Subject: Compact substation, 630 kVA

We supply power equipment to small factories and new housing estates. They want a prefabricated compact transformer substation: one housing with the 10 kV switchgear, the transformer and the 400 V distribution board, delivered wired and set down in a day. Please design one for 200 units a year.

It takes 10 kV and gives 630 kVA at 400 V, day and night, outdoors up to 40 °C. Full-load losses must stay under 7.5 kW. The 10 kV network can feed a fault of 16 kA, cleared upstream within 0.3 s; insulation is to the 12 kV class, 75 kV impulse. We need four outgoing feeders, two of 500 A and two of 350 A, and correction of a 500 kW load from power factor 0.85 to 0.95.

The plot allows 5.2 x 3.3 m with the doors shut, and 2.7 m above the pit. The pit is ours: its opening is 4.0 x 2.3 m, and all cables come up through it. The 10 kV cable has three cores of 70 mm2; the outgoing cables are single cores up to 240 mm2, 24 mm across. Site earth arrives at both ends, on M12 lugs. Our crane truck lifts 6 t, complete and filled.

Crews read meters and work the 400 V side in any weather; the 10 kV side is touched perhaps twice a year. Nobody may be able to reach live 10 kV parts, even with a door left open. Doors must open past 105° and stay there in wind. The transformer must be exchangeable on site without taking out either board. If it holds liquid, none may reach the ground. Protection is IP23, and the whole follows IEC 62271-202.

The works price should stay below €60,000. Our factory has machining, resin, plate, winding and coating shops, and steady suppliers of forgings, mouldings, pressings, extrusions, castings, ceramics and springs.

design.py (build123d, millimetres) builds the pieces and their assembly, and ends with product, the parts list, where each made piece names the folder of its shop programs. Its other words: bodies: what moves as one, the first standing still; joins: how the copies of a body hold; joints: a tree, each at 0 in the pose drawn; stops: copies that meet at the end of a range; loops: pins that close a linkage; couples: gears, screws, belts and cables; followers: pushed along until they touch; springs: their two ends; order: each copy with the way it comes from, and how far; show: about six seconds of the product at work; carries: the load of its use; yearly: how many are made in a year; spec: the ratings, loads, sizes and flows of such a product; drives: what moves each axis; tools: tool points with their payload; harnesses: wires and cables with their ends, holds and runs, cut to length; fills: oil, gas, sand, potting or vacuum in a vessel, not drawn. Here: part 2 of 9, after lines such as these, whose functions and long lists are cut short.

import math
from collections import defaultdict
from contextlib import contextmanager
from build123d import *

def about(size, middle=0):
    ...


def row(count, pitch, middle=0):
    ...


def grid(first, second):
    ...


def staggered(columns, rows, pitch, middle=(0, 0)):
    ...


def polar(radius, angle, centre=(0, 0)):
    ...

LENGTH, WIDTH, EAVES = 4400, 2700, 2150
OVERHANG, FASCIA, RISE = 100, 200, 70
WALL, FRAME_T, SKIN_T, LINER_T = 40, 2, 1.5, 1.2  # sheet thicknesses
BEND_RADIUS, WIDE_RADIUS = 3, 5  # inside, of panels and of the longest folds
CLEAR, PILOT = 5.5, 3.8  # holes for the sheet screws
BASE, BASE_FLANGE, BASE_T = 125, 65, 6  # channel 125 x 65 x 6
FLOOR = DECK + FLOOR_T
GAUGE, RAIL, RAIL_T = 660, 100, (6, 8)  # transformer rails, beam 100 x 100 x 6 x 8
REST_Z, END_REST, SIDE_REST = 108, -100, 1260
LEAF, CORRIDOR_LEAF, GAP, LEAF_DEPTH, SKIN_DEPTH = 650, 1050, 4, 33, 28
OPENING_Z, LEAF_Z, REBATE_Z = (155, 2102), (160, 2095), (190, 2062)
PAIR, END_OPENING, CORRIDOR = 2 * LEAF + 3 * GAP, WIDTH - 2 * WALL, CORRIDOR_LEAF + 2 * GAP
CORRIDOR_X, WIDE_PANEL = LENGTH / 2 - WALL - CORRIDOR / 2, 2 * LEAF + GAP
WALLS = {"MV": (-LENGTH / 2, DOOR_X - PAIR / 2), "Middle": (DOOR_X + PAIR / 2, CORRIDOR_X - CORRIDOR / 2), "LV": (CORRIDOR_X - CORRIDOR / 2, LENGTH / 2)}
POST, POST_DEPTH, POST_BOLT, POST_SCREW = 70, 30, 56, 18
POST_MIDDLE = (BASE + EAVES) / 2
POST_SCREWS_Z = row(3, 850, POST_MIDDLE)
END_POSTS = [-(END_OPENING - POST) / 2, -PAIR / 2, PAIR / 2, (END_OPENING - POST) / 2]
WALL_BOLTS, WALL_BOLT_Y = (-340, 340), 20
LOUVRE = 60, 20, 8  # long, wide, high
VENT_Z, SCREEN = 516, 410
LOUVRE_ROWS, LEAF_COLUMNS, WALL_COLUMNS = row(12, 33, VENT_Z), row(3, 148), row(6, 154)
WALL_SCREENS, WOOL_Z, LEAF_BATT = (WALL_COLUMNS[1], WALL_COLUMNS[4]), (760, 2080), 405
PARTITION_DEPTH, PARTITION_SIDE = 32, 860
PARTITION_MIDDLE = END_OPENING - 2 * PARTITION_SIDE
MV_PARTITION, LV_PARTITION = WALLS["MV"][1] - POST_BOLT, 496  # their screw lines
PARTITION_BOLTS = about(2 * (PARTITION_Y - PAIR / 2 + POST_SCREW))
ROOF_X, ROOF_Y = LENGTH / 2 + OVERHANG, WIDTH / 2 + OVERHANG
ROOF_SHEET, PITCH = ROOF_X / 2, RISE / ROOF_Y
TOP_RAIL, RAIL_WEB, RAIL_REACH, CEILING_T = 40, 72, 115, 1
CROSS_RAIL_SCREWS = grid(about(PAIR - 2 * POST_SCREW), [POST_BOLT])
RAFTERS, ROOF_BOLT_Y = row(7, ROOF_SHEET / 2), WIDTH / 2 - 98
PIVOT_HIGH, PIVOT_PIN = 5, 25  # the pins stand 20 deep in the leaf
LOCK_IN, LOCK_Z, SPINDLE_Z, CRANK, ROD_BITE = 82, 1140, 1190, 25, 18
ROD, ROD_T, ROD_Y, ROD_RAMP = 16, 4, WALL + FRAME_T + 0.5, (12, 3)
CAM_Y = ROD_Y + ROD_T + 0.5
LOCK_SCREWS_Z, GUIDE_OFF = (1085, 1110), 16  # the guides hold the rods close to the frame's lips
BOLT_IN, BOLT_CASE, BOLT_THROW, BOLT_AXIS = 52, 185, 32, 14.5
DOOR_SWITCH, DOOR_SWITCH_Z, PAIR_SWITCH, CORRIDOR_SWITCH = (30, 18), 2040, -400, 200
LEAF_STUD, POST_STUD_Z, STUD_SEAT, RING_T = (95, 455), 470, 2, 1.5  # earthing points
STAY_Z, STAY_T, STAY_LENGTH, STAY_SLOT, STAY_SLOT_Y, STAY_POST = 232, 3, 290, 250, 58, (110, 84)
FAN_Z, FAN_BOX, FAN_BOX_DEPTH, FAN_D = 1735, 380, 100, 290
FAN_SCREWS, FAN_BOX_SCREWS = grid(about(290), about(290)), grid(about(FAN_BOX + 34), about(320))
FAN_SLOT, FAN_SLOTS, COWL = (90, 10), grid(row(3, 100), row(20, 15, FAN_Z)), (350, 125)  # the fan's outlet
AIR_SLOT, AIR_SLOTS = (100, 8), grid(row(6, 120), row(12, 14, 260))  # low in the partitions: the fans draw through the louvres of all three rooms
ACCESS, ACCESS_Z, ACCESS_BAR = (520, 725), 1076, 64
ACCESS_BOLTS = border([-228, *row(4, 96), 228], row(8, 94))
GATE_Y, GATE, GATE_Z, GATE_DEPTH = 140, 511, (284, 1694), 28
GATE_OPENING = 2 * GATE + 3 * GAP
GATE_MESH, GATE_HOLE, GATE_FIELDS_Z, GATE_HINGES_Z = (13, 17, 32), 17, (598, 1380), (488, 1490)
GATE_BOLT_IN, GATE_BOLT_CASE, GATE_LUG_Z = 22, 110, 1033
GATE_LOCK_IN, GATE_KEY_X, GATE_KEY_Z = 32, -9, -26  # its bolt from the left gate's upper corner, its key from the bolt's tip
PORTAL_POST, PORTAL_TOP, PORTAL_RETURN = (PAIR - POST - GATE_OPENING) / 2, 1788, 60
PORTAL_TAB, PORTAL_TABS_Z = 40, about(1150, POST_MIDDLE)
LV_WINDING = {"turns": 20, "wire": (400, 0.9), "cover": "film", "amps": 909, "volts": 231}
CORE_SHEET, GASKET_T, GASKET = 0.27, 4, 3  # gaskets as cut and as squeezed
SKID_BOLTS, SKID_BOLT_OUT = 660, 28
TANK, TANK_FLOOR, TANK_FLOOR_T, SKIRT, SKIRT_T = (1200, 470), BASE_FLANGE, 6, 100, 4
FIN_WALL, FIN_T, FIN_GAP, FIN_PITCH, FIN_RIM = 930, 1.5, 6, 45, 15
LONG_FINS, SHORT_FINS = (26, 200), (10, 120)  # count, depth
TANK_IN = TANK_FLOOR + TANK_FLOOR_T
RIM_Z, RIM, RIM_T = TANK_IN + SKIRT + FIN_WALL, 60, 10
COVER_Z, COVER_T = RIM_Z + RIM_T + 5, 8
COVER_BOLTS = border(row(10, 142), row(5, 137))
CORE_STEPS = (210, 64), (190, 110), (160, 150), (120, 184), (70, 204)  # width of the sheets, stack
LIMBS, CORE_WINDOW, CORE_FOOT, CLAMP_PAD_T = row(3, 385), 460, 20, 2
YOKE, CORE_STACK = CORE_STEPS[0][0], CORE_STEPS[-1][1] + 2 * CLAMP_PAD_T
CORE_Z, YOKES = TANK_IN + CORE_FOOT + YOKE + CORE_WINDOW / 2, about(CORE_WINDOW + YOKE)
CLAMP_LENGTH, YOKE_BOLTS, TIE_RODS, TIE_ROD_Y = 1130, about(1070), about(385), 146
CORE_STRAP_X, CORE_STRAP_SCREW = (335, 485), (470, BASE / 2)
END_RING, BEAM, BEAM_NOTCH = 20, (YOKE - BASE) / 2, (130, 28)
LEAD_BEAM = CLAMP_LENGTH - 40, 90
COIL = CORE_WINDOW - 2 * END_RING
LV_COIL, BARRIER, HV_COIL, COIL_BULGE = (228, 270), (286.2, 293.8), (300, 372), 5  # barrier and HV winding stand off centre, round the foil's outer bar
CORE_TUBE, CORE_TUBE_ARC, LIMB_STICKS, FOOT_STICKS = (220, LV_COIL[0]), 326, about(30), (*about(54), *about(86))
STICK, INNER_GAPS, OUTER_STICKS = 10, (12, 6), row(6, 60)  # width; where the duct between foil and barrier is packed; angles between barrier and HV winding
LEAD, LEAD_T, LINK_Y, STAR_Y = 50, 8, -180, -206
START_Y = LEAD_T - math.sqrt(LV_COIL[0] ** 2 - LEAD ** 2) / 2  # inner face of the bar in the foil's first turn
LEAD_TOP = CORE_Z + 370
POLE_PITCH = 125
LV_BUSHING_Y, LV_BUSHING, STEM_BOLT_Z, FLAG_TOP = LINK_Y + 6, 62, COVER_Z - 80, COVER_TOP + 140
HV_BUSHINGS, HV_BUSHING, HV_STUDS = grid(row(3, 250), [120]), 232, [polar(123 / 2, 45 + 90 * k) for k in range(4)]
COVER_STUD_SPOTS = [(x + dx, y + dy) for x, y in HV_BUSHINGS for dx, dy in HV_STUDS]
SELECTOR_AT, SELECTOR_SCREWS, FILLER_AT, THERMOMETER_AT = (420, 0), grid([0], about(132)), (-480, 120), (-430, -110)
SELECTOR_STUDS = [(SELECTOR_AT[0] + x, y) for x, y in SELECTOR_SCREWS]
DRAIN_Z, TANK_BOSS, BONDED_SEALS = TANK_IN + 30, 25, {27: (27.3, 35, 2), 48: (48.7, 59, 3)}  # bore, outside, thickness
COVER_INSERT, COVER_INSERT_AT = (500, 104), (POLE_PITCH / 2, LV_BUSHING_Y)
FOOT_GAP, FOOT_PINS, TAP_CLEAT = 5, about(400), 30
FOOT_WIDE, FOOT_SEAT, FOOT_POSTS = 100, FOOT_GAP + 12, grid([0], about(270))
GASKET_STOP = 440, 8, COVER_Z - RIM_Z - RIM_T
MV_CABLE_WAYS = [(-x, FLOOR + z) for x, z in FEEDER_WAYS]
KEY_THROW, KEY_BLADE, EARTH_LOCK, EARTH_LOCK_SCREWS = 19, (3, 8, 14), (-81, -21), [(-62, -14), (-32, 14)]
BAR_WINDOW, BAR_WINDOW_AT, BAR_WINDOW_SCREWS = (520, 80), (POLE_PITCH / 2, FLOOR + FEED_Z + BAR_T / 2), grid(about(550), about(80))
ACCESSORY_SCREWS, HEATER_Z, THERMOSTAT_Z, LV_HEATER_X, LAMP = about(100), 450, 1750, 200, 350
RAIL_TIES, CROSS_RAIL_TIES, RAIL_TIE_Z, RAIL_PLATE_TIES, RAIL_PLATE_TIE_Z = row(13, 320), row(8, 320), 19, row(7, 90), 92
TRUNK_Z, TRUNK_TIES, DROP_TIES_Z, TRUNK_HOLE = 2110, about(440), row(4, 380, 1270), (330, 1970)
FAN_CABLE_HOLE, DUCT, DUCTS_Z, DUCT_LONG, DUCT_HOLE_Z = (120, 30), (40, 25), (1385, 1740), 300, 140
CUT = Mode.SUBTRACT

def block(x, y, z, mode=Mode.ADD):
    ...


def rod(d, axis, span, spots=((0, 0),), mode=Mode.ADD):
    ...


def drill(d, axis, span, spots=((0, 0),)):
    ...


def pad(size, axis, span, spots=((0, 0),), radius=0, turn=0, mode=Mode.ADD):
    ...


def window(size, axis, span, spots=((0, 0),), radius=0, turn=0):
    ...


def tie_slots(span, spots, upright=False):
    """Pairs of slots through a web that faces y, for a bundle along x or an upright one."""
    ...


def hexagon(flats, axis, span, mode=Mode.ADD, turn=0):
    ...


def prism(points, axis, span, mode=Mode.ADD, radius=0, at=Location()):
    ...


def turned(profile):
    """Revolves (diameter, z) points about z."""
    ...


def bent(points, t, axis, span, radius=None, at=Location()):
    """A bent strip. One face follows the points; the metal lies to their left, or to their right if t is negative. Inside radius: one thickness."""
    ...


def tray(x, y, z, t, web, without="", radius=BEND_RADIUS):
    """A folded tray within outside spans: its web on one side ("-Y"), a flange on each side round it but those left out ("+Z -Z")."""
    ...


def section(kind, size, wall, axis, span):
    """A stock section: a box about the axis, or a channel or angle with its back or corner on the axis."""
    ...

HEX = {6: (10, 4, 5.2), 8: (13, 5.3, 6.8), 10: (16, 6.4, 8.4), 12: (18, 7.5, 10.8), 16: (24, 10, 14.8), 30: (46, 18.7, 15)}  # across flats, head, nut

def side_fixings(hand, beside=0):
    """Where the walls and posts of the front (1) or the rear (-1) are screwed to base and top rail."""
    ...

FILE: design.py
def make_door_rest():
    """Its ledge takes the leaf's weight as it shuts."""
    with BuildPart() as p:
        bent([(0, -14), (0, LEAF_Z[0] - 1 - REST_Z), (-28, LEAF_Z[0] - 1 - REST_Z)], 4, "X", about(44))
        drill(9, "Y", (-4, 0))
    return p.part


# ======== Frame and walls ========
def post(web=(), side=(), side_d=CLEAR, strike=False):
    """A channel with folded ends; its web is the face that the door seals press on."""
    with BuildPart() as p:
        high = about(EAVES - BASE)
        tray(about(POST), (WALL, WALL + POST_DEPTH), high, FRAME_T, "-Y")
        drill(9, "Z", high, [(0, POST_BOLT)])
        drill(PILOT, "Z", high, grid(about(2 * POST_SCREW), [POST_BOLT]))
        for x in web:
            drill(CLEAR, "Y", (WALL, WALL + FRAME_T), [(x, z - POST_MIDDLE) for z in POST_SCREWS_Z])
        for z in side:
            drill(side_d, "X", (0, POST), [(POST_BOLT, z - POST_MIDDLE)])
        if strike:
            window((POST_DEPTH, 150), "X", (0, POST), [(WALL + FRAME_T + POST_DEPTH / 2 + BEND_RADIUS, SPINDLE_Z - 50 - POST_MIDDLE)])
    return p.part


def make_door_post():
    return post([-POST_SCREW], PORTAL_TABS_Z, PILOT)


def make_strike_post():
    return post([-POST_SCREW], strike=True)


def make_end_post():
    return post(side=POST_SCREWS_Z)


def make_joint_post():
    return post(about(2 * POST_SCREW))


def make_corner_pillar():
    with BuildPart() as p:
        section("box", (WALL, WALL), FRAME_T, "Z", (0, EAVES - BASE))
    return p.part


def frame_rail(length, posts, switch=None):
    """Sill, or header with a tab for the door switch: skirt, reveal and rebate, notched for the posts."""
    edge, step, lip, t = (EAVES, OPENING_Z[1], REBATE_Z[1], FRAME_T) if switch else (BASE, OPENING_Z[0], REBATE_Z[0], -FRAME_T)
    with BuildPart() as p:
        bent([(0, 0), (0, step - edge), (WALL, step - edge), (WALL, lip - edge)], t, "X", about(length), BEND_RADIUS)
        window((POST - FRAME_T, 2 * (BEND_RADIUS + FRAME_T) + 1), "Z", (0, lip - edge), grid({*posts, *about(length)}, [WALL]))
        if switch:
            pad((54, 44), "Y", (WALL, WALL + FRAME_T), [(switch, DOOR_SWITCH_Z - edge)], 2)
            window(DOOR_SWITCH, "Y", (WALL, WALL + FRAME_T), [(switch, DOOR_SWITCH_Z - edge)])
    return p.part


def make_end_sill():
    return frame_rail(END_OPENING, END_POSTS)


def make_end_header():
    return frame_rail(END_OPENING, END_POSTS, PAIR_SWITCH)


def make_side_sill():
    return frame_rail(PAIR, about(PAIR))


def make_side_header():
    return frame_rail(PAIR, about(PAIR), PAIR_SWITCH)


def make_corridor_sill():
    return frame_rail(CORRIDOR, about(CORRIDOR))


def make_corridor_header():
    return frame_rail(CORRIDOR, about(CORRIDOR), CORRIDOR_SWITCH)


def louvres(spots, t):
    """Hoods pressed outward from the face y = 0, open downward."""
    long, wide, high = LOUVRE
    for sunk, mode in ((0, Mode.ADD), (t, CUT)):
        with Locations(*[Pos(x, sunk - high / 2, z) * Rot(0, 0, 180) for x, z in spots]):
            Wedge(long, high, wide, high, 0, long - high, 0, mode=mode)


def wall_panel(name):
    with BuildPart() as p:
        tray(about(WALLS[name][1] - WALLS[name][0]), (0, WALL - SKIN_T), (BASE, EAVES), FRAME_T, "-Y", radius=2 * FRAME_T)
        drill(9, "Z", (BASE, POST_MIDDLE), grid(WALL_BOLTS, [WALL_BOLT_Y]))
        drill(PILOT, "Z", (POST_MIDDLE, EAVES), grid(WALL_BOLTS, [WALL_BOLT_Y]))
        louvres(grid(WALL_COLUMNS, LOUVRE_ROWS), FRAME_T)
    return p.part


def wall_liner(name, screw_line):
    """Closes the wall over its insulation; the windows let the air in and a key at the screws."""
    wide, middle = WALLS[name][1] - WALLS[name][0], sum(WALLS[name]) / 2
    with BuildPart() as p:
        thick = WALL - SKIN_T, WALL
        block(about(wide), thick, (BASE, EAVES))
        window((250, 590), "Y", thick, grid(row(3, 300), [BASE + 310]), 10)
        drill(PILOT, "Y", thick, grid([*about(wide - 2 * POST_SCREW), *about(2 * abs(screw_line - middle))], POST_SCREWS_Z))
    return p.part


def wall_wool(name):
    with BuildPart() as p:
        block(about(WALLS[name][1] - WALLS[name][0] - 30), (FRAME_T, WALL - SKIN_T), WOOL_Z)
    return p.part


def make_mv_wall():
    return wall_panel("MV")


def make_middle_wall():
    return wall_panel("Middle")


def make_lv_wall():
    return wall_panel("LV")


def make_mv_wall_liner():
    return wall_liner("MV", MV_PARTITION)


def make_middle_wall_liner():
    return wall_liner("Middle", LV_PARTITION)


def make_lv_wall_liner():
    return wall_liner("LV", LENGTH / 2 - POST_BOLT)


def make_wall_wool():
    return wall_wool("MV")


def make_middle_wall_wool():
    return wall_wool("Middle")


def make_vent_screen():
    with BuildPart() as p:
        block(about(SCREEN), (0, 0.6), about(SCREEN))
    return p.part


def partition(wide, edge_hole):
    """Web toward the transformer, at -y; the flanges are screwed to floor, walls and each other."""
    tray(about(wide), about(PARTITION_DEPTH), (FLOOR, EAVES), SKIN_T, "-Y")
    drill(edge_hole, "X", about(wide), grid([0], POST_SCREWS_Z))
    drill(6.6, "Z", (FLOOR, BASE), grid(PARTITION_BOLTS, [0]))
    drill(PILOT, "Z", (BASE, EAVES), grid(PARTITION_BOLTS, [0]))


def make_side_partition():
    with BuildPart() as p:
        partition(PARTITION_SIDE, CLEAR)
        window((176, 12), "Y", about(PARTITION_DEPTH), grid(about(PARTITION_SIDE), [FLOOR]))  # over the base's flange and the earth bar
        window(AIR_SLOT, "Y", about(PARTITION_DEPTH), AIR_SLOTS)
        drill(PILOT, "Y", about(PARTITION_DEPTH), grid(ACCESSORY_SCREWS, (HEATER_Z, THERMOSTAT_Z)))
        tie_slots(about(PARTITION_DEPTH), grid(TRUNK_TIES, [TRUNK_Z]))
        tie_slots(about(PARTITION_DEPTH), grid(TRUNK_TIES[:1], DROP_TIES_Z), upright=True)
    return p.part


def make_cable_partition():
    with BuildPart() as p:
        partition(PARTITION_MIDDLE, PILOT)
        drill(40.3, "Y", about(PARTITION_DEPTH), MV_CABLE_WAYS)  # gland hole M40
    return p.part


def make_busbar_partition():
    with BuildPart() as p:
        partition(PARTITION_MIDDLE, PILOT)
        window(BAR_WINDOW, "Y", about(PARTITION_DEPTH), [(-BAR_WINDOW_AT[0], BAR_WINDOW_AT[1])], 10)
        drill(PILOT, "Y", about(PARTITION_DEPTH), [(x - BAR_WINDOW_AT[0], z + BAR_WINDOW_AT[1]) for x, z in BAR_WINDOW_SCREWS])
        drill(PILOT, "Y", about(PARTITION_DEPTH), [(LV_HEATER_X + x, HEATER_Z) for x in ACCESSORY_SCREWS])
        drill(40.3, "Y", about(PARTITION_DEPTH), [TRUNK_HOLE])  # gland hole M40
        tie_slots(about(PARTITION_DEPTH), grid((0, -TRUNK_HOLE[0]), [TRUNK_Z]))
    return p.part


def top_rail(length, fixings, ties, roof_bolts=()):
    """The cables run in the corner under its upper flange."""
    with BuildPart() as p:
        bent([(4, 0), (RAIL_WEB, 0), (RAIL_WEB, TOP_RAIL - FRAME_T), (RAIL_REACH, TOP_RAIL - FRAME_T)], FRAME_T, "X", about(length), WIDE_RADIUS)
        drill(CLEAR, "Z", (0, FRAME_T), fixings)
        tie_slots((0, RAIL_WEB), grid(ties, [RAIL_TIE_Z]))
        for x in roof_bolts:
            drill(8, "Z", (0, TOP_RAIL), [(x, WIDTH / 2 - ROOF_BOLT_Y)])
    return p.part


def make_side_top_rail():
    return top_rail(LENGTH - 8, side_fixings(1, POST_SCREW) + side_fixings(-1, POST_SCREW), RAIL_TIES, RAFTERS[::2])


def make_cross_top_rail():
    return top_rail(WIDTH - 2 * RAIL_REACH - 2, CROSS_RAIL_SCREWS, CROSS_RAIL_TIES)


# ======== Roof: z = 0 at the soffit ========
def roof_under(y):
    return FASCIA + RISE - abs(y) * PITCH - SKIN_T


def make_roof_sheet():
    with BuildPart() as p:
        bent([(y, roof_under(y)) for y in (-ROOF_Y, 0, ROOF_Y)], SKIN_T, "X", about(ROOF_SHEET))
    return p.part


def make_seam_cap():
    """Laps two roof sheets over their rafter, and is seam welded along both edges."""
    with BuildPart() as p:
        bent([(y, roof_under(y) + SKIN_T) for y in (-ROOF_Y, 0, ROOF_Y)], SKIN_T, "X", about(120))
    return p.part


def make_eaves_fascia():
    """The slots in its soffit air the gap between the roof's two skins."""
    with BuildPart() as p:
        bent([(OVERHANG - 2, 0), (0, 0), (0, roof_under(ROOF_Y))], -SKIN_T, "X", about(2 * (ROOF_X - SKIN_T)), WIDE_RADIUS)
        window((100, 8), "Z", (0, SKIN_T), grid(row(32, 130), (40, 60)))
    return p.part


def make_gable_fascia():
    with BuildPart() as p:
        prism([(-ROOF_Y, 2 * SKIN_T), (ROOF_Y, 2 * SKIN_T), *[(y, roof_under(y)) for y in (ROOF_Y, 0, -ROOF_Y)]], "Y", (0, SKIN_T))
        bent([(OVERHANG - 2, 0), (0, 0), (0, 20)], -SKIN_T, "X", about(WIDTH + 4))
    return p.part


def make_rafter():
    foot, end, web, relief = TOP_RAIL + CEILING_T, ROOF_Y - SKIN_T, -20, WIDE_RADIUS + 2 * SKIN_T
    with BuildPart() as p:
        prism([(-end, foot + relief), (end, foot + relief), *[(y, roof_under(y) - relief) for y in (end, 0, -end)]], "X", (web, web + SKIN_T))
        bent([(-web, foot), (web, foot), (web, foot + 20)], -SKIN_T, "Y", about(2 * end), WIDE_RADIUS)
        for hand in (1, -1):
            slope = Pos(0, 0, roof_under(0)) * Rot(-hand * math.degrees(math.atan(PITCH)), 0, 0)
            bent([(-web, 0), (web, 0), (web, -20)], SKIN_T, "Y", (hand * 5, hand * (end - 35)), WIDE_RADIUS, slope)
        drill(70, "X", about(60), grid(row(8, 300), [135]))
        drill(8.7, "Z", (foot, foot + SKIN_T), grid([0], about(2 * ROOF_BOLT_Y)))
    return p.part


def make_ceiling_sheet():
    with BuildPart() as p:
        block(about(ROOF_SHEET - 4), about(WIDTH - 120), (0, CEILING_T))
        drill(8, "Z", (0, CEILING_T), grid([0], about(2 * ROOF_BOLT_Y)))
    return p.part


def make_roof_wool():
    with BuildPart() as p:
        block(about(ROOF_SHEET / 2 - 70), about(WIDTH - 130), (0, WALL))
    return p.part


def make_roof_lug():
    with BuildPart() as p:
        prism([(-55, 0), (55, 0), (22, 60), (-22, 60)], "Y", about(8))
        drill(28, "Y", about(8), [(0, 30)])
    return p.part


# ======== Doors ========
def from_hinge(distance, hand, wide=LEAF):
    return hand * (distance - wide / 2)


def pivot_notches(hand, wide, deep):
    """The top and bottom flanges stop short of the pivots' bushes."""
    window((36, 2 * deep), "Y", (0, LEAF_DEPTH), grid([from_hinge(0, hand, wide)], LEAF_Z))


def leaf_skin(wide=LEAF, lock=0, fan=False):
    with BuildPart() as p:
        tray(about(wide), (0, SKIN_DEPTH), LEAF_Z, SKIN_T, "-Y")
        if lock or fan:
            pivot_notches(lock or -1, wide, SKIN_T + BEND_RADIUS)
        if lock:
            window((51, 137), "Y", (0, SKIN_T), [(lock * (wide / 2 - LOCK_IN), LOCK_Z)])
        if fan:
            window(FAN_SLOT, "Y", (0, SKIN_T), FAN_SLOTS)
        louvres(grid(LEAF_COLUMNS if wide == LEAF else WALL_COLUMNS, LOUVRE_ROWS), SKIN_T)
    return p.part


def make_plain_leaf():
    return leaf_skin()


def make_wide_end_panel():
    with BuildPart() as p:
        tray(about(WIDE_PANEL), (0, SKIN_DEPTH), LEAF_Z, SKIN_T, "-Y")
    return p.part


def make_lock_leaf():
    return leaf_skin(lock=1)


def make_fan_leaf():
    return leaf_skin(fan=True)


def make_fan_cowl():
    """Keeps the rain off the fan's outlet; open below."""
    with BuildPart() as p:
        tray(about(COWL[0]), (-COWL[1], 0), (FAN_Z - 260, FAN_Z + 170), SKIN_T, "-Y", without="-Z")
    return p.part


def make_corridor_leaf():
    return leaf_skin(CORRIDOR_LEAF, lock=-1)


def shoot_bolt_places():
    """Top and bottom bolt on a right-hand leaf; a bolt's origin is the mouth of its case."""
    return [Pos(BOLT_IN - LEAF / 2, LEAF_DEPTH, z) * Rot(0, turn, 0) for z, turn in ((REBATE_Z[1] - 12, 0), (REBATE_Z[0] + 12, 180))]


def case_screws(length):
    return [(-13, -12), (13, 8 - length)]


def screws_under(places, spots):
    return [((place * Pos(x, 0, z)).position.X, (place * Pos(x, 0, z)).position.Z) for place in places for x, z in spots]


def leaf_liner(wide=LEAF, lock=0, bolts=False, fan=False, access=False):
    """The inner tray of a leaf, nested in the skin."""
    face = LEAF_DEPTH - LINER_T, LEAF_DEPTH
    with BuildPart() as p:
        tray(about(wide - 2 * SKIN_T), (LEAF_DEPTH - 24, LEAF_DEPTH), (LEAF_Z[0] + SKIN_T, LEAF_Z[1] - SKIN_T), LINER_T, "+Y")
        if lock or fan:
            pivot_notches(lock or -1, wide, SKIN_T + LINER_T + BEND_RADIUS)
        if lock:
            x = lock * (wide / 2 - LOCK_IN)
            drill(20, "Y", face, [(x, SPINDLE_Z)])
            drill(5.5, "Y", face, grid([x], LOCK_SCREWS_Z))
        if bolts:
            drill(PILOT, "Y", face, screws_under(shoot_bolt_places(), case_screws(BOLT_CASE)))
        if fan:
            drill(FAN_D, "Y", face, [(0, FAN_Z)])
            drill(PILOT, "Y", face, [(x, FAN_Z + z) for x, z in FAN_SCREWS + FAN_BOX_SCREWS])
        elif wide != WIDE_PANEL:
            window((370, 400), "Y", face, grid([0] if wide == LEAF else WALL_SCREENS, [VENT_Z]), 10)
        if access:
            window([size - 2 * ACCESS_BAR for size in ACCESS], "Y", face, [(0, ACCESS_Z)])
            drill(9, "Y", face, [(x, ACCESS_Z + z) for x, z in ACCESS_BOLTS])
    return p.part


def make_plain_leaf_liner():
    return leaf_liner(bolts=True)


def make_lock_leaf_liner():
    return leaf_liner(lock=1)


def make_fan_leaf_liner():
    return leaf_liner(bolts=True, fan=True)


def make_access_leaf_liner():
    return leaf_liner(bolts=True, fan=True, access=True)


def make_wide_end_panel_liner():
    return leaf_liner(WIDE_PANEL)


def make_corridor_leaf_liner():
    return leaf_liner(CORRIDOR_LEAF, lock=-1)


def make_leaf_stiffener():
    with BuildPart() as p:
        inner = LEAF_DEPTH - LINER_T - SKIN_T
        bent([(-16, SKIN_T), (0, SKIN_T), (0, inner), (16, inner)], SKIN_T, "Z", (LEAF_Z[0] + 10, LEAF_Z[1] - 10), BEND_RADIUS)
    return p.part


def make_leaf_wool():
    with BuildPart() as p:
        block(about(LEAF_BATT), (SKIN_T, LEAF_DEPTH - LINER_T), WOOL_Z)
    return p.part


def make_wide_panel_wool():
    with BuildPart() as p:
        block(about(WIDE_PANEL - 160), (SKIN_T, LEAF_DEPTH - LINER_T), (LEAF_Z[0] + 65, LEAF_Z[1] - 70))
    return p.part


def leaf_seal(wide, all_round=True):
    """Foam strip 22 x 10, squeezed to 7 by the frame."""
    high, thick, middle = LEAF_Z[1] - LEAF_Z[0], (LEAF_DEPTH, LEAF_DEPTH + 10), [(0, sum(LEAF_Z) / 2)]
    with BuildPart() as p:
        pad((wide - 16, high - 12), "Y", thick, middle)
        window((wide - 60, high - 56), "Y", thick, middle)
        if not all_round:
            block((-wide / 2, 0), thick, about(high - 56, middle[0][1]), CUT)
    return p.part


def make_leaf_seal():
    return leaf_seal(LEAF)


def make_right_leaf_seal():
    return leaf_seal(LEAF, all_round=False)


def make_corridor_seal():
    return leaf_seal(CORRIDOR_LEAF)


def barbs(side, sheet, long, high):
    """Two sprung arms on a case that catch behind a panel."""
    window((8, high + 2), "Y", (0, long), grid(about(2 * side), [0]))
    for hand in (1, -1):
        prism([(hand * (side + x), y) for x, y in ((-1.5, long), (-1.5, sheet + 0.1), (0.8, sheet + 0.1), (0, 10), (0, long))][::hand], "Z", about(high))


def make_door_switch():
    with BuildPart() as p:
        pad([size + 6 for size in DOOR_SWITCH], "Y", (-3, 0), radius=2)
        pad([size - 0.4 for size in DOOR_SWITCH], "Y", (0, 35), radius=1)
        barbs(DOOR_SWITCH[0] / 2 - 0.2, FRAME_T, 24, 8)
    return p.part


def make_earth_stud():
    """A ring lug lies between its foot and its nut."""
    with BuildPart() as p:
        nut = STUD_SEAT + RING_T
        turned([(0, 0), (14, 0), (14, STUD_SEAT), (6, STUD_SEAT), (6, nut), (14, nut), (14, nut + 1), (6, nut + 1), (6, 13), (0, 13)])
        hexagon(HEX[6][0], "Z", (nut, nut + 6))
    return p.part


def make_meeting_strip():
    """On the free edge of a right-hand leaf; the left one shuts on it."""
    with BuildPart() as p:
        bent([(0, 10), (0, WALL + SKIN_T), (-36, WALL + SKIN_T)], SKIN_T, "Z", (REBATE_Z[0] + 4, REBATE_Z[1] - 4), BEND_RADIUS)
    return p.part


def make_hinge_fixed_half():
    with BuildPart() as p:
        block((-16, -3), (5, 8), about(80))
        rod(16, "Z", about(80))
        drill(17, "Z", about(36.2))
        rod(8, "Z", about(80))
    return p.part


def make_hinge_moving_half():
    with BuildPart() as p:
        block((9, 16), (5, 8), about(80))
        block((3, 9), (5, 8), about(36))
        rod(16, "Z", about(36))
        drill(8.2, "Z", about(36))
    return p.part


def make_pivot_fixed_blade():
    with BuildPart() as p:
        pad((90, 16), "Z", (0, 2.5), [(37, 0)], 8)
        rod(8, "Z", (0, PIVOT_PIN))
    return p.part


def make_pivot_moving_blade():
    with BuildPart() as p:
        pad((90, 16), "Z", (2.8, PIVOT_HIGH), [(37, 0)], 8)
        rod(12, "Z", (2.5, PIVOT_PIN))
        drill(8.2, "Z", (0, PIVOT_PIN))
    return p.part


def make_lock_housing():
    with BuildPart() as p:
        pad((86, 162), "Y", (-7, 0), [(0, LOCK_Z - SPINDLE_Z)], 8)
        chamfer(p.edges().group_by(Axis.Y)[0], 3)
        pad((50, 136), "Y", (0, LEAF_DEPTH - LINER_T), [(0, LOCK_Z - SPINDLE_Z)], 4)
        drill(16.2, "Y", (-7, LEAF_DEPTH))
        drill(5, "Y", (15, LEAF_DEPTH), [(0, z - SPINDLE_Z) for z in LOCK_SCREWS_Z])
    return p.part


def make_lock_handle():
    with BuildPart() as p:
        pad((34, 138), "Y", (-20, -8), [(0, -51)], 12)
        chamfer(p.edges().group_by(Axis.Y)[0], 3)
        rod(18, "Y", (-22, -20), [(0, -96)])
        rod(26, "Y", (-8, -7))
        rod(16, "Y", (-8, CAM_Y))
        pad((9, 9), "Y", (CAM_Y, CAM_Y + ROD_T - 0.2))
        drill(6, "Y", (CAM_Y - 14, CAM_Y + ROD_T))
    return p.part


def make_latch_cam():
    with BuildPart() as p:
        pad((24, 2 * CRANK + 24), "Y", (0, ROD_T), radius=12)
        pad((LOCK_IN + 24, 30), "Y", (0, ROD_T), [((LOCK_IN + 24) / 2 - 6, 0)], 6)
        window((9.2, 9.2), "Y", (0, ROD_T))
        drill(5.3, "Y", (0, ROD_T), grid([0], about(2 * CRANK)))
    return p.part


def lock_rod(length):
    with BuildPart() as p:
        pad((ROD, length + 10), "Y", (0, ROD_T), [(0, length / 2 - 5)], ROD / 2)
        drill(5.1, "Y", (0, ROD_T))
        prism([(0, length - ROD_RAMP[0]), (ROD_RAMP[1], length), (0, length)], "X", about(ROD), CUT)  # the ramp draws the leaf onto its seal
    return p.part


def make_upper_lock_rod():
    return lock_rod(REBATE_Z[1] + ROD_BITE - SPINDLE_Z - CRANK)


def make_lower_lock_rod():
    return lock_rod(SPINDLE_Z - CRANK - REBATE_Z[0] + ROD_BITE)


def make_rod_guide():
    with BuildPart() as p:
        high = ROD_Y + ROD_T + 0.3 - LEAF_DEPTH
        bent([(-26, 0), (-9.5, 0), (-9.5, high), (9.5, high), (9.5, 0), (26, 0)], SKIN_T, "Z", about(20))
    return p.part


def bolt_case(length, screwed=True):
    """Three barrels on a plate; the knob runs between the rear two."""
    with BuildPart() as p:
        pad((38, length), "Y", (0, 2), [(0, -length / 2)], 4)
        for z in ((-24, 0), (16 - length, 34 - length), (42 + BOLT_THROW - length, 52 + BOLT_THROW - length)):
            block(about(12), (0, BOLT_AXIS), z)
            rod(16, "Z", z, [(0, BOLT_AXIS)])
        drill(10.2, "Z", (-length, 0), [(0, BOLT_AXIS)])
        if screwed:
            drill(CLEAR, "Y", (0, 2), case_screws(length))
    return p.part


def bolt_bar(length):
    """Drawn back."""
    with BuildPart() as p:
        rod(10, "Z", (-length - 4, -1), [(0, BOLT_AXIS)])
        rod(8, "Y", (BOLT_AXIS, 30), [(0, 38 - length)])
        rod(14, "Y", (26, 34), [(0, 38 - length)])
    return p.part


def make_shoot_bolt_case():
    return bolt_case(BOLT_CASE)


def make_shoot_bolt():
    return bolt_bar(BOLT_CASE)


def hasp_plate(x, barrels):
    with BuildPart() as p:
        block(x, (-3, 0), about(42))
        for span in barrels:
            block(span, (-13, 0), about(20))
            rod(20, "X", span, [(-13, 0)])
        drill(12.4, "X", x, [(-13, 0)])
        if len(barrels) > 1:
            block((-85, -25), (-3, 0), (-58, 0))
            block((-39, -35), (-30, 0), (-56, -28))  # the padlock goes through this eye and the bolt's flag
            drill(10, "X", (-40, -34), [(-18, -42)])
    return p.part


def make_hasp_plate():
    return hasp_plate((-128, -6), [(-105, -87), (-39, -10)])


def make_hasp_keeper():
    return hasp_plate((6, 44), [(10, 40)])


def make_hasp_bolt():
    """Shot home; x = 0 lies between the leaves."""
    with BuildPart() as p:
        rod(12, "X", (-104, 36), [(-13, 0)])
        block((-45, -39), (-28, -7), (-56, 0))
        drill(10, "X", (-46, -38), [(-18, -42)])
    return p.part


def make_room_plate():
    with BuildPart() as p:
        pad((186, 92), "Y", (-1, 0), radius=3)
    return p.part


def make_warning_sign():
    with BuildPart() as p:
        prism([(-75, 0), (75, 0), (75, 30), (0, 172), (-75, 30)], "Y", (-1, 0), radius=3)
    return p.part


def make_stay_track():
    """x = 0 where the stay's rivet stands when the leaf is fully open."""
    with BuildPart() as p:
        bent([(LEAF_DEPTH, -25), (LEAF_DEPTH, 0), (STAY_SLOT_Y + 15, 0)], -STAY_T, "X", (-15, STAY_SLOT + 15))
        window((STAY_SLOT + 8, 8.4), "Z", (-STAY_T, 0), [(STAY_SLOT / 2, STAY_SLOT_Y)], 4.2)
    return p.part


def make_stay_arm():
    with BuildPart() as p:
        pad((STAY_LENGTH + 28, 16), "Z", (0, STAY_T), [(STAY_LENGTH / 2, 0)], 8)
        rod(28, "Z", (0, STAY_T), [(0, 0), (STAY_LENGTH, 0)])
        drill(8.1, "Z", (0, STAY_T), [(0, 0), (STAY_LENGTH, 0)])
    return p.part


def stay_bracket(hand, jamb=POST / 2):
    """Stands on the sill and reaches the jamb; x = 0 at its rivet."""
    with BuildPart() as p:
        span = hand * (jamb - GAP - STAY_POST[0]), hand * 20
        bent([(WALL + FRAME_T, OPENING_Z[0] + 5 - STAY_Z), (WALL + FRAME_T, 0), (STAY_POST[1] + 16, 0)], -STAY_T, "X", span)
        drill(8.3, "Z", (-STAY_T, 0), [(0, STAY_POST[1])])
    return p.part


def make_left_stay_bracket():
    return stay_bracket(1)


def make_right_stay_bracket():
    return stay_bracket(-1)


def make_corridor_stay_bracket():
    """Laps the corner post's flange."""
    return stay_bracket(-1, POST_DEPTH - 8)


def access_frame(t, hole, open_middle=True):
    with BuildPart() as p:
        pad(ACCESS, "Y", (0, t), radius=3)
        if open_middle:
            window([size - 2 * ACCESS_BAR for size in ACCESS], "Y", (0, t), radius=3)
        drill(hole, "Y", (0, t), ACCESS_BOLTS)
    return p.part


def make_access_frame():
    return access_frame(5, 9)


def make_access_backing():
    return access_frame(4, 8)  # tapped M8


def make_access_cover():
    """Unbolted to clean the leaf's hollow."""
    return access_frame(LINER_T, 9, open_middle=False)


def make_fan_box():
    with BuildPart() as p:
        half, top, high = FAN_BOX / 2 - LINER_T, FAN_BOX_DEPTH - LINER_T, about(FAN_BOX - 6 - 2 * (BEND_RADIUS + LINER_T))
        tray(about(FAN_BOX), (1, FAN_BOX_DEPTH), about(FAN_BOX - 6), LINER_T, "+Y")
        window((FAN_BOX + 2, 20), "Z", high)
        bent([(-half - 32, 0), (-half, 0), (-half, top), (half, top), (half, 0), (half + 32, 0)], LINER_T, "Z", high, BEND_RADIUS)
        drill(16, "Y", (top, FAN_BOX_DEPTH), [(x, z) for x, z in staggered(10, 10, 35) if max(abs(x), abs(z)) > 62])
        window((100, 100), "Y", (top, FAN_BOX_DEPTH), radius=12)
        drill(11, "X", about(FAN_BOX), staggered(3, 14, 24, (52, 0)))
        drill(CLEAR, "Y", (0, LINER_T), FAN_BOX_SCREWS)
        drill(12, "Z", (0, FAN_BOX), [FAN_CABLE_HOLE])
    return p.part


def make_fan_case():
    with BuildPart() as p:
        pad((320, 320), "Y", (0, 2), radius=10)
        rod(FAN_D + 4, "Y", (0, 80))
        drill(FAN_D, "Y", (0, 80))
        for ring in range(FAN_D - 18, 100, -24):  # finger guard
            rod(ring, "Y", (76, 78))
            drill(ring - 4, "Y", (76, 78))
        for turn in (45, 135):
            pad((FAN_D + 2, 10), "Y", (76, 80), turn=turn)
        rod(88, "Y", (56, 96))
        rod(12, "Y", (20, 56))
        block((100, 140), (2, 50), (112, 132))  # terminal box
        drill(CLEAR, "Y", (0, 2), FAN_SCREWS)
    return p.part


def make_fan_rotor():
    with BuildPart() as p:
        rod(92, "Y", (14, 55.8))
        with Locations(*[Rot(0, 72 * k, 0) * Pos(88, 35, 0) * Rot(28, 0, 0) for k in range(5)]):
            Box(98, 1.5, 72)
        drill(12.1, "Y", (19.8, 56))
    return p.part


def make_cable_duct():
    with BuildPart() as p:
        section("box", DUCT, 1.5, "Z", (0, DUCT_LONG))
        drill(12, "X", (-DUCT[0], 0), [(0, DUCT_HOLE_Z)])
    return p.part


def make_lead_grommet():
    with BuildPart() as p:
        turned([(5.8, -2), (13.4, -2), (13.4, 0), (12, 0), (12, SKIN_T), (17, SKIN_T), (15, 4), (5.8, 4)])
    return p.part


# ======== Mesh gates: y = 0 on their face ========
def make_right_portal_post():
    """x = 0 at the gate. Its outer flange closes the gap to the door post, and is screwed to it by two tabs."""
    with BuildPart() as p:
        flange, screws = (PORTAL_POST - FRAME_T, PORTAL_POST), POST_BOLT - GATE_Y
        bent([(0, WALL), (0, 0), (flange[0], 0), (flange[0], -PORTAL_RETURN)], FRAME_T, "Z", (FLOOR, PORTAL_TOP), BEND_RADIUS)
        pad((50, PORTAL_TAB), "X", flange, grid([screws + 14], PORTAL_TABS_Z), 4)
        drill(CLEAR, "X", flange, grid([screws], PORTAL_TABS_Z))
        block(flange, (-PORTAL_RETURN, -12), (FLOOR, FLOOR + 8), CUT)  # over the earth bar
        block(flange, (-PORTAL_RETURN, STAY_POST[1] + 20 - GATE_Y), about(16, STAY_Z), CUT)  # round the stay's bracket
    return p.part


def make_left_portal_post():
    with BuildPart() as p:
        add(make_right_portal_post())
        mirror(about=Plane.YZ, mode=Mode.REPLACE)
    return p.part


def make_portal_lintel():
    """The gates shut against its lip."""
    with BuildPart() as p:
        low = GATE_Z[1] + GAP
        bent([(WALL, PORTAL_TOP), (0, PORTAL_TOP), (0, low), (GATE_DEPTH, low), (GATE_DEPTH, low - 13)], FRAME_T, "X", about(GATE_OPENING), BEND_RADIUS)
        drill(12, "Z", (GATE_Z[1], GATE_Z[1] + 10), grid((GAP / 2 + GATE_BOLT_IN, -GAP / 2 - GATE_LOCK_IN), [SKIN_T + BOLT_AXIS]))
    return p.part


def make_kick_plate():
    with BuildPart() as p:
        tray(about(GATE_OPENING), (0, WALL), (FLOOR, GATE_Z[0] - GAP), FRAME_T, "-Y", without="-X +X")
        window((16, 16), "Y", (0, FRAME_T), grid(row(34, 29), row(3, 23, 226)))
        drill(12, "Z", (GATE_Z[0] - 10, GATE_Z[0]), [(GAP / 2 + GATE_BOLT_IN, SKIN_T + BOLT_AXIS)])
    return p.part

def gate_bolt_places():
    return [Pos(GATE_BOLT_IN - GATE / 2, SKIN_T, z) * Rot(0, turn, 0) for z, turn in ((GATE_Z[1] - 8, 0), (GATE_Z[0] + 8, 180))]


def mesh_gate(bolts):
    """A tray with two fields of square holes on edge."""
    with BuildPart() as p:
        tray(about(GATE), (0, GATE_DEPTH), GATE_Z, SKIN_T, "-Y")
        if bolts:
            drill(12, "Z", GATE_Z, [(GATE_BOLT_IN - GATE / 2, SKIN_T + BOLT_AXIS)])
        else:
            drill(12, "Z", (POST_MIDDLE, GATE_Z[1]), [(GATE / 2 - GATE_LOCK_IN, SKIN_T + BOLT_AXIS)])
            drill(20.5, "Y", (0, SKIN_T), [(GATE / 2 - GATE_LOCK_IN + GATE_KEY_X, GATE_Z[1] + GATE_KEY_Z)])
        with Locations(*[Pos(x, 0, z) * Rot(0, 45, 0) for middle in GATE_FIELDS_Z for x, z in staggered(*GATE_MESH, (0, middle))]):
            Box(GATE_HOLE, 4 * SKIN_T, GATE_HOLE, mode=CUT)
    return p.part


def make_left_gate():
    return mesh_gate(bolts=False)


def make_right_gate():
    return mesh_gate(bolts=True)


def make_gate_bolt_case():
    return bolt_case(GATE_BOLT_CASE, screwed=False)


def make_gate_bolt():
    return bolt_bar(GATE_BOLT_CASE)


def make_gate_lug():
    """The two lugs lie side by side for a padlock."""
    with BuildPart() as p:
        bent([(0, -38), (0, 0), (-30, 0)], 3, "Z", about(44))
        drill(12, "X", (-3, 0), [(-24, 0)])
    return p.part


def make_gate_lap():
    """On the left gate, over the edge of the right one: lock and magnet hold both."""
    with BuildPart() as p:
        block(about(40), (-3, 0), about(600))
    return p.part


def make_magnet_bracket():
    with BuildPart() as p:
        bent([(6, 0), (WALL + 25, 0), (WALL + 25, -50)], 3, "X", about(170))
        drill(5.5, "Y", (WALL, WALL + 30), grid(about(120), [-28]))
    return p.part


def make_gate_magnet():
    with BuildPart() as p:
        block(about(170), (0, 25), about(34))
        drill(5, "Y", (12, 25), grid(about(120), [0]))
    return p.part


def make_armature_plate():
    with BuildPart() as p:
        block(about(130), (SKIN_T, WALL), about(25))
    return p.part


def make_gate_lock():
    """z = 0 on the gate's top."""
    with BuildPart() as p:
        block(about(40), (SKIN_T, GATE_DEPTH - 1), (-88, -8))
        window(KEY_BLADE[:2], "Y", (SKIN_T, SKIN_T + KEY_BLADE[2]), [(GATE_KEY_X, GATE_KEY_Z)])
        drill(10.2, "Z", (-60, 0), [(0, SKIN_T + BOLT_AXIS)])
        drill(14.2, "Z", (-80, KEY_THROW - 75), [(0, SKIN_T + BOLT_AXIS)])
    return p.part


def make_gate_lock_bolt():
    with BuildPart() as p:
        turned([(0, -80), (14, -80), (14, -75), (10, -75), (10, -4), (7, -1), (0, -1)])
    return p.part


def make_interlock_key():
    with BuildPart() as p:
        pad(KEY_BLADE[:2], "Y", (-4, KEY_BLADE[2]))
        pad((20, 24), "X", about(KEY_BLADE[0]), [(-12, 0)], 6)
        drill(5, "X", about(KEY_BLADE[0]), [(-16, 0)])
    return p.part


def make_spares_carton():
    with BuildPart() as p:
        block((0, 200), (0, 200), (0, 285))
    return p.part


# ======== Transformer ========
def make_skid():
    with BuildPart() as p:
        block(about(BASE), about(SKID_BOLTS + 90), (0, BASE_FLANGE))
        block(about(BASE - 2 * BASE_T), about(SKID_BOLTS + 90), (BASE_T, BASE_FLANGE), CUT)
        drill(17.5, "Z", (0, BASE_T), grid([SKID_BOLT_OUT], about(SKID_BOLTS)))
    return p.part


def make_tank_floor():
    with BuildPart() as p:
        pad([size + 30 for size in TANK], "Z", (0, TANK_FLOOR_T), radius=6)
    return p.part


def skirt(drain):
    """Half of the band under the fin walls."""
    x, y = TANK[0] / 2, TANK[1] / 2
    with BuildPart() as p:
        bent([(x + SKIRT_T, y), (-x, y), (-x, -y)], -SKIRT_T, "Z", (0, SKIRT))
        if drain:
            drill(22, "X", (-x - SKIRT_T, -x), [(0, DRAIN_Z - TANK_IN)])
    return p.part


def make_tank_skirt():
    return skirt(drain=False)


def make_drain_skirt():
    return skirt(drain=True)


def fin_wall(length, count, depth):
    """The hollow fins cool the oil and flex as it swells."""
    with BuildPart() as p:
        fins = grid(row(count, FIN_PITCH), [FIN_WALL / 2])
        block(about(length), (0, FIN_T), (0, FIN_WALL))
        pad((FIN_GAP + 2 * FIN_T, FIN_WALL - 2 * FIN_RIM), "Y", (0, depth), fins)
        window((FIN_GAP, FIN_WALL - 2 * FIN_RIM - 2 * FIN_T), "Y", (0, depth - FIN_T), fins)
    return p.part


def make_long_fin_wall():
    return fin_wall(TANK[0] + 2 * FIN_T, *LONG_FINS)


def make_short_fin_wall():
    return fin_wall(TANK[1], *SHORT_FINS)


def tank_frame(t, hole, inset=0):
    with BuildPart() as p:
        pad([size + 2 * RIM for size in TANK], "Z", (0, t), radius=15)
        window([size + 2 * inset for size in TANK], "Z", (0, t), radius=5)
        drill(hole, "Z", (0, t), COVER_BOLTS)
    return p.part


def make_tank_rim():
    return tank_frame(RIM_T, 10)  # tapped M10


def make_tank_gasket():
    return tank_frame(6, 11, 16)  # squeezed to 5


def make_gasket_stop():
    with BuildPart() as p:
        pad(GASKET_STOP[:2], "Z", (0, GASKET_STOP[2]))
    return p.part


def make_foot_pin():
    with BuildPart() as p:
        turned([(0, 0), (20, 0), (20, 24), (8, 40), (0, 40)])
    return p.part


def make_tank_cover():
    with BuildPart() as p:
        thick = 0, COVER_T
        pad([size + 2 * RIM for size in TANK], "Z", thick, radius=15)
        drill(11, "Z", thick, COVER_BOLTS)
        window(COVER_INSERT, "Z", thick, [COVER_INSERT_AT], 10)
        drill(74, "Z", thick, HV_BUSHINGS)  # tank hole 24/250
        drill(10.1, "Z", thick, COVER_STUD_SPOTS + SELECTOR_STUDS)  # all studs are plug welded oil tight from below
        drill(102, "Z", thick, [SELECTOR_AT])
        drill(44, "Z", thick, [FILLER_AT])
        drill(22, "Z", thick, [THERMOMETER_AT])
    return p.part


def make_cover_insert():
    """Not magnetic, so that no steel rings a single phase; seam welded into the cover."""
    with BuildPart() as p:
        pad(COVER_INSERT, "Z", (0, COVER_T), radius=10)
        drill(56, "Z", (0, COVER_T), grid(row(4, POLE_PITCH), [0]))  # tank hole 1/1250
    return p.part


def make_tank_lug():
    with BuildPart() as p:
        prism([(-60, 0), (60, 0), (32, 90), (-32, 90)], "X", about(12))
        fillet(p.edges().filter_by(Axis.X).group_by(Axis.Z)[-1], 20)
        drill(40, "X", about(12), [(0, 48)])
    return p.part


def make_core_hanger():
    """Stands between the upper clamps and hangs the active part from the cover; z = 0 at the yoke bolt."""
    with BuildPart() as p:
        half = CORE_STACK / 2
        bent([(-25, -half), (40, -half), (40, half), (-25, half)], 5, "Z", (-40, COVER_Z - CORE_Z - YOKES[1]), 6)
        drill(17.5, "Y", about(CORE_STACK))
    return p.part


def make_filler_pipe():
    with BuildPart() as p:
        turned([(46, 0), (60, 0), (60, 160), (48, 160), (48, 138), (46, 138)])  # M48 x 2
    return p.part


def make_relief_valve():
    with BuildPart() as p:
        turned([(34, -18), (48, -18), (48, 0), (66, 0), (66, 60), (84, 64), (84, 96), (60, 108), (0, 108), (0, 60), (34, 60)])
    return p.part


def make_thermometer():
    with BuildPart() as p:
        turned([(0, -120), (14, -120), (14, -14), (27, -14), (27, 0), (16, 0), (16, 50), (0, 50)])
        hexagon(36, "Z", (0, 14))
        rod(80, "X", about(30), [(0, 85)])
    return p.part


def make_tank_boss():
    with BuildPart() as p:
        turned([(27, 0), (42, 0), (42, TANK_BOSS), (27, TANK_BOSS)])  # M27 x 2
    return p.part


def make_drain_valve():
    with BuildPart() as p:
        turned([(16, -16), (27, -16), (27, 0), (38, 0), (38, 6), (34, 6), (34, 50), (40, 50), (40, 70), (0, 70), (0, 40), (16, 40)])
        hexagon(36, "Z", (42, 50))
    return p.part


def bonded_seal(bore, outside, t):
    """Its rubber lip is drawn squeezed down to the steel ring."""
    with BuildPart() as p:
        turned([(bore, 0), (outside, 0), (outside, t), (bore, t)])
    return p.part


def make_bonded_seal_m27():
    return bonded_seal(*BONDED_SEALS[27])


def make_bonded_seal_m48():
    return bonded_seal(*BONDED_SEALS[48])


def make_outer_limb():
    """Stacked in five widths and mitred into the yokes."""
    with BuildPart() as p:
        for wide, stack in CORE_STEPS:
            prism([(x, YOKES[0] - x) for x in about(wide)] + [(x, YOKES[1] + x) for x in about(wide)[::-1]], "Y", about(stack))
    return p.part


def make_middle_limb():
    """Its points stand in the yokes' notches."""
    with BuildPart() as p:
        for wide, stack in CORE_STEPS:
            across = row(3, wide / 2)
            prism([(x, YOKES[0] + abs(x)) for x in across] + [(x, YOKES[1] - abs(x)) for x in across[::-1]], "Y", about(stack))
    return p.part


def make_core_yoke():
    with BuildPart() as p:
        for wide, stack in CORE_STEPS:
            half, end = wide / 2, LIMBS[2]
            prism([(half - end, -half), (-half, -half), (0, 0), (half, -half), (end - half, -half), (end + half, half), (-end - half, half)], "Y", about(stack))
    return p.part


def make_clamp_pad():
    """Keeps a clamp off the core, which is earthed by one strap only."""
    with BuildPart() as p:
        block(about(2 * CORE_STRAP_X[0] - 10), (-CLAMP_PAD_T, 0), (0, BASE))
    return p.part


def make_core_earth_strap():
    """The clamp presses it on the yoke's outer sheet."""
    with BuildPart() as p:
        block(CORE_STRAP_X, (-CLAMP_PAD_T, 0), about(25, BASE / 2))
        drill(11, "Y", (-CLAMP_PAD_T, 0), [CORE_STRAP_SCREW])
    return p.part


def make_yoke_clamp():
    with BuildPart() as p:
        section("channel", (BASE_FLANGE, BASE), BASE_T, "X", about(CLAMP_LENGTH))
        drill(17.5, "Y", (0, BASE_T), grid(YOKE_BOLTS, [BASE / 2]))
        drill(10, "Y", (0, BASE_T), [CORE_STRAP_SCREW])
        drill(13.5, "Z", (0, BASE), grid(TIE_RODS, [TIE_ROD_Y - CORE_STACK / 2]))
        drill(17.5, "Z", (0, BASE), grid(about(GAUGE), [FOOT_POSTS[1][1] - CORE_STACK / 2]))
    return p.part


def make_core_bearer():
    """Bolted under both lower clamps, it carries the core: 210 MPa at 2 g. It hangs clear of the tank's floor, whose pins hold it sideways."""
    with BuildPart() as p:
        block(about(FOOT_WIDE), about(TANK[1] - 10), (FOOT_GAP, FOOT_SEAT))
        drill(22, "Z", (0, FOOT_SEAT), grid([0], FOOT_PINS))
    return p.part


def make_bearer_post():
    with BuildPart() as p:
        high = CORE_FOOT + BEAM - FOOT_SEAT
        turned([(16, 0), (40, 0), (40, high), (16, high)])  # M16
    return p.part


def pressure_beam(long, wide):
    """Between clamp and end rings; oil and leads pass through its notches."""
    with BuildPart() as p:
        block(about(long), (0, wide), (0, BEAM))
        window(BEAM_NOTCH, "Y", (0, wide), grid(LIMBS, [BEAM_NOTCH[1] / 2]))
        drill(13.5, "Z", (0, BEAM), grid(TIE_RODS, [TIE_ROD_Y - CORE_STACK / 2]))
    return p.part


def make_pressure_beam():
    return pressure_beam(CLAMP_LENGTH - 120, BASE_FLANGE)


def make_lead_beam():
    """On the HV side; its edge holds the leads midway between clamp and tank."""
    return pressure_beam(*LEAD_BEAM)


def make_tap_cleat():
    """Carries the tap leads clear of the earthed clamp."""
    with BuildPart() as p:
        block((-260, 400), (0, BASE_FLANGE), (0, TAP_CLEAT))
    return p.part


def make_tie_rod():
    with BuildPart() as p:
        rod(12, "Z", (-590, 0))
    return p.part


def make_end_ring():
    with BuildPart() as p:
        turned([(222, 0), (382, 0), (382, END_RING), (222, END_RING)])
        window((LEAD + 20, 60), "Z", (0, END_RING), [(0, -120)], 8)
        drill(14, "Z", (0, END_RING), [polar(sum(BARRIER) / 4, angle) for angle in range(-45, 226, 15)])
    return p.part


def coil(diameters):
    with BuildPart() as p:
        rod(diameters[1], "Z", about(COIL))
        drill(diameters[0], "Z", about(COIL))
    return p.part


def make_lv_winding():
    return coil(LV_COIL)


def make_barrier_tube():
    return coil(BARRIER)


def make_core_tube():
    """Backs the foil on the corners of the limb; the phase lead lies in its open seam."""
    with BuildPart() as p:
        with BuildSketch(Plane.XZ):
            with Locations((sum(CORE_TUBE) / 4, 0)):
                Rectangle((CORE_TUBE[1] - CORE_TUBE[0]) / 2, COIL)
        revolve(axis=Axis.Z, revolution_arc=CORE_TUBE_ARC)
    return p.part


def duct_stick(t):
    with BuildPart() as p:
        block(about(t), about(STICK), about(COIL))
    return p.part


def make_duct_stick_3():
    return duct_stick(3)


def make_duct_stick_6():
    return duct_stick(6)


def make_hv_winding():
    return coil(HV_COIL)


def coil_lead(start, over, y):
    """Across the foil's whole width, out under the clamp and up beside it."""
    with BuildPart() as p:
        bent([(start, -(COIL + LV_WINDING["wire"][0]) / 2), (start, over), (y, over), (y, LEAD_TOP - CORE_Z - COIL / 2)], LEAD_T, "X", about(LEAD), 10)
    return p.part


def make_phase_lead():
    """The foil starts on it."""
    return coil_lead(START_Y, END_RING + 26, LINK_Y - LEAD_T)


def make_star_lead():
    """The foil's last turn ends on it."""
    return coil_lead(-LV_COIL[1] / 2, END_RING + 10, STAR_Y)


def make_lead_insulation():
    """Between the phase lead and the limb."""
    with BuildPart() as p:
        block(about(LEAD + 10), (START_Y, START_Y + 1), about(COIL))
    return p.part


def stem_link(reach):
    """From a phase lead across to its bushing's stem; z = 0 at the stem's bolt."""
    low = LEAD_TOP - STEM_BOLT_Z
    with BuildPart() as p:
        half = LEAD / 2
        prism([(-half, half), (-half, low - LEAD), (reach + half, low - LEAD), (reach + half, low), (half, low), (half, half)], "Y", about(LEAD_T), radius=6)
        drill(13.5, "Y", about(LEAD_T))
    return p.part


def make_outer_stem_link():
    return stem_link(LIMBS[2] - POLE_PITCH)


def make_middle_stem_link():
    low = LEAD_TOP - STEM_BOLT_Z - LEAD
    with BuildPart() as p:
        pad((LEAD, LEAD / 2 - low), "Y", about(LEAD_T), [(0, (LEAD / 2 + low) / 2)], 6)
        drill(13.5, "Y", about(LEAD_T))
    return p.part


def make_star_bar():
    with BuildPart() as p:
        block(about(2 * LIMBS[2] + LEAD), (-LEAD_T, 0), (-LEAD, 0))
    return p.part


def make_neutral_stem_link():
    low = LEAD_TOP - STEM_BOLT_Z
    with BuildPart() as p:
        bent([(STAR_Y, low - LEAD), (STAR_Y, low + 30), (LINK_Y, low + 75), (LINK_Y, LEAD / 2)], LEAD_T, "X", about(LEAD), 10)
        drill(13.5, "Y", (LINK_Y - LEAD_T, LINK_Y))
    return p.part


def make_lv_bushing():
    with BuildPart() as p:
        turned([(32, -6), (54, -6), (54, GASKET), (90, GASKET), (90, 20), (68, 28), (68, 36), (84, 40), (84, 48), *grid((60, 32), [LV_BUSHING - GASKET])])  # bushing 1/1250
    return p.part
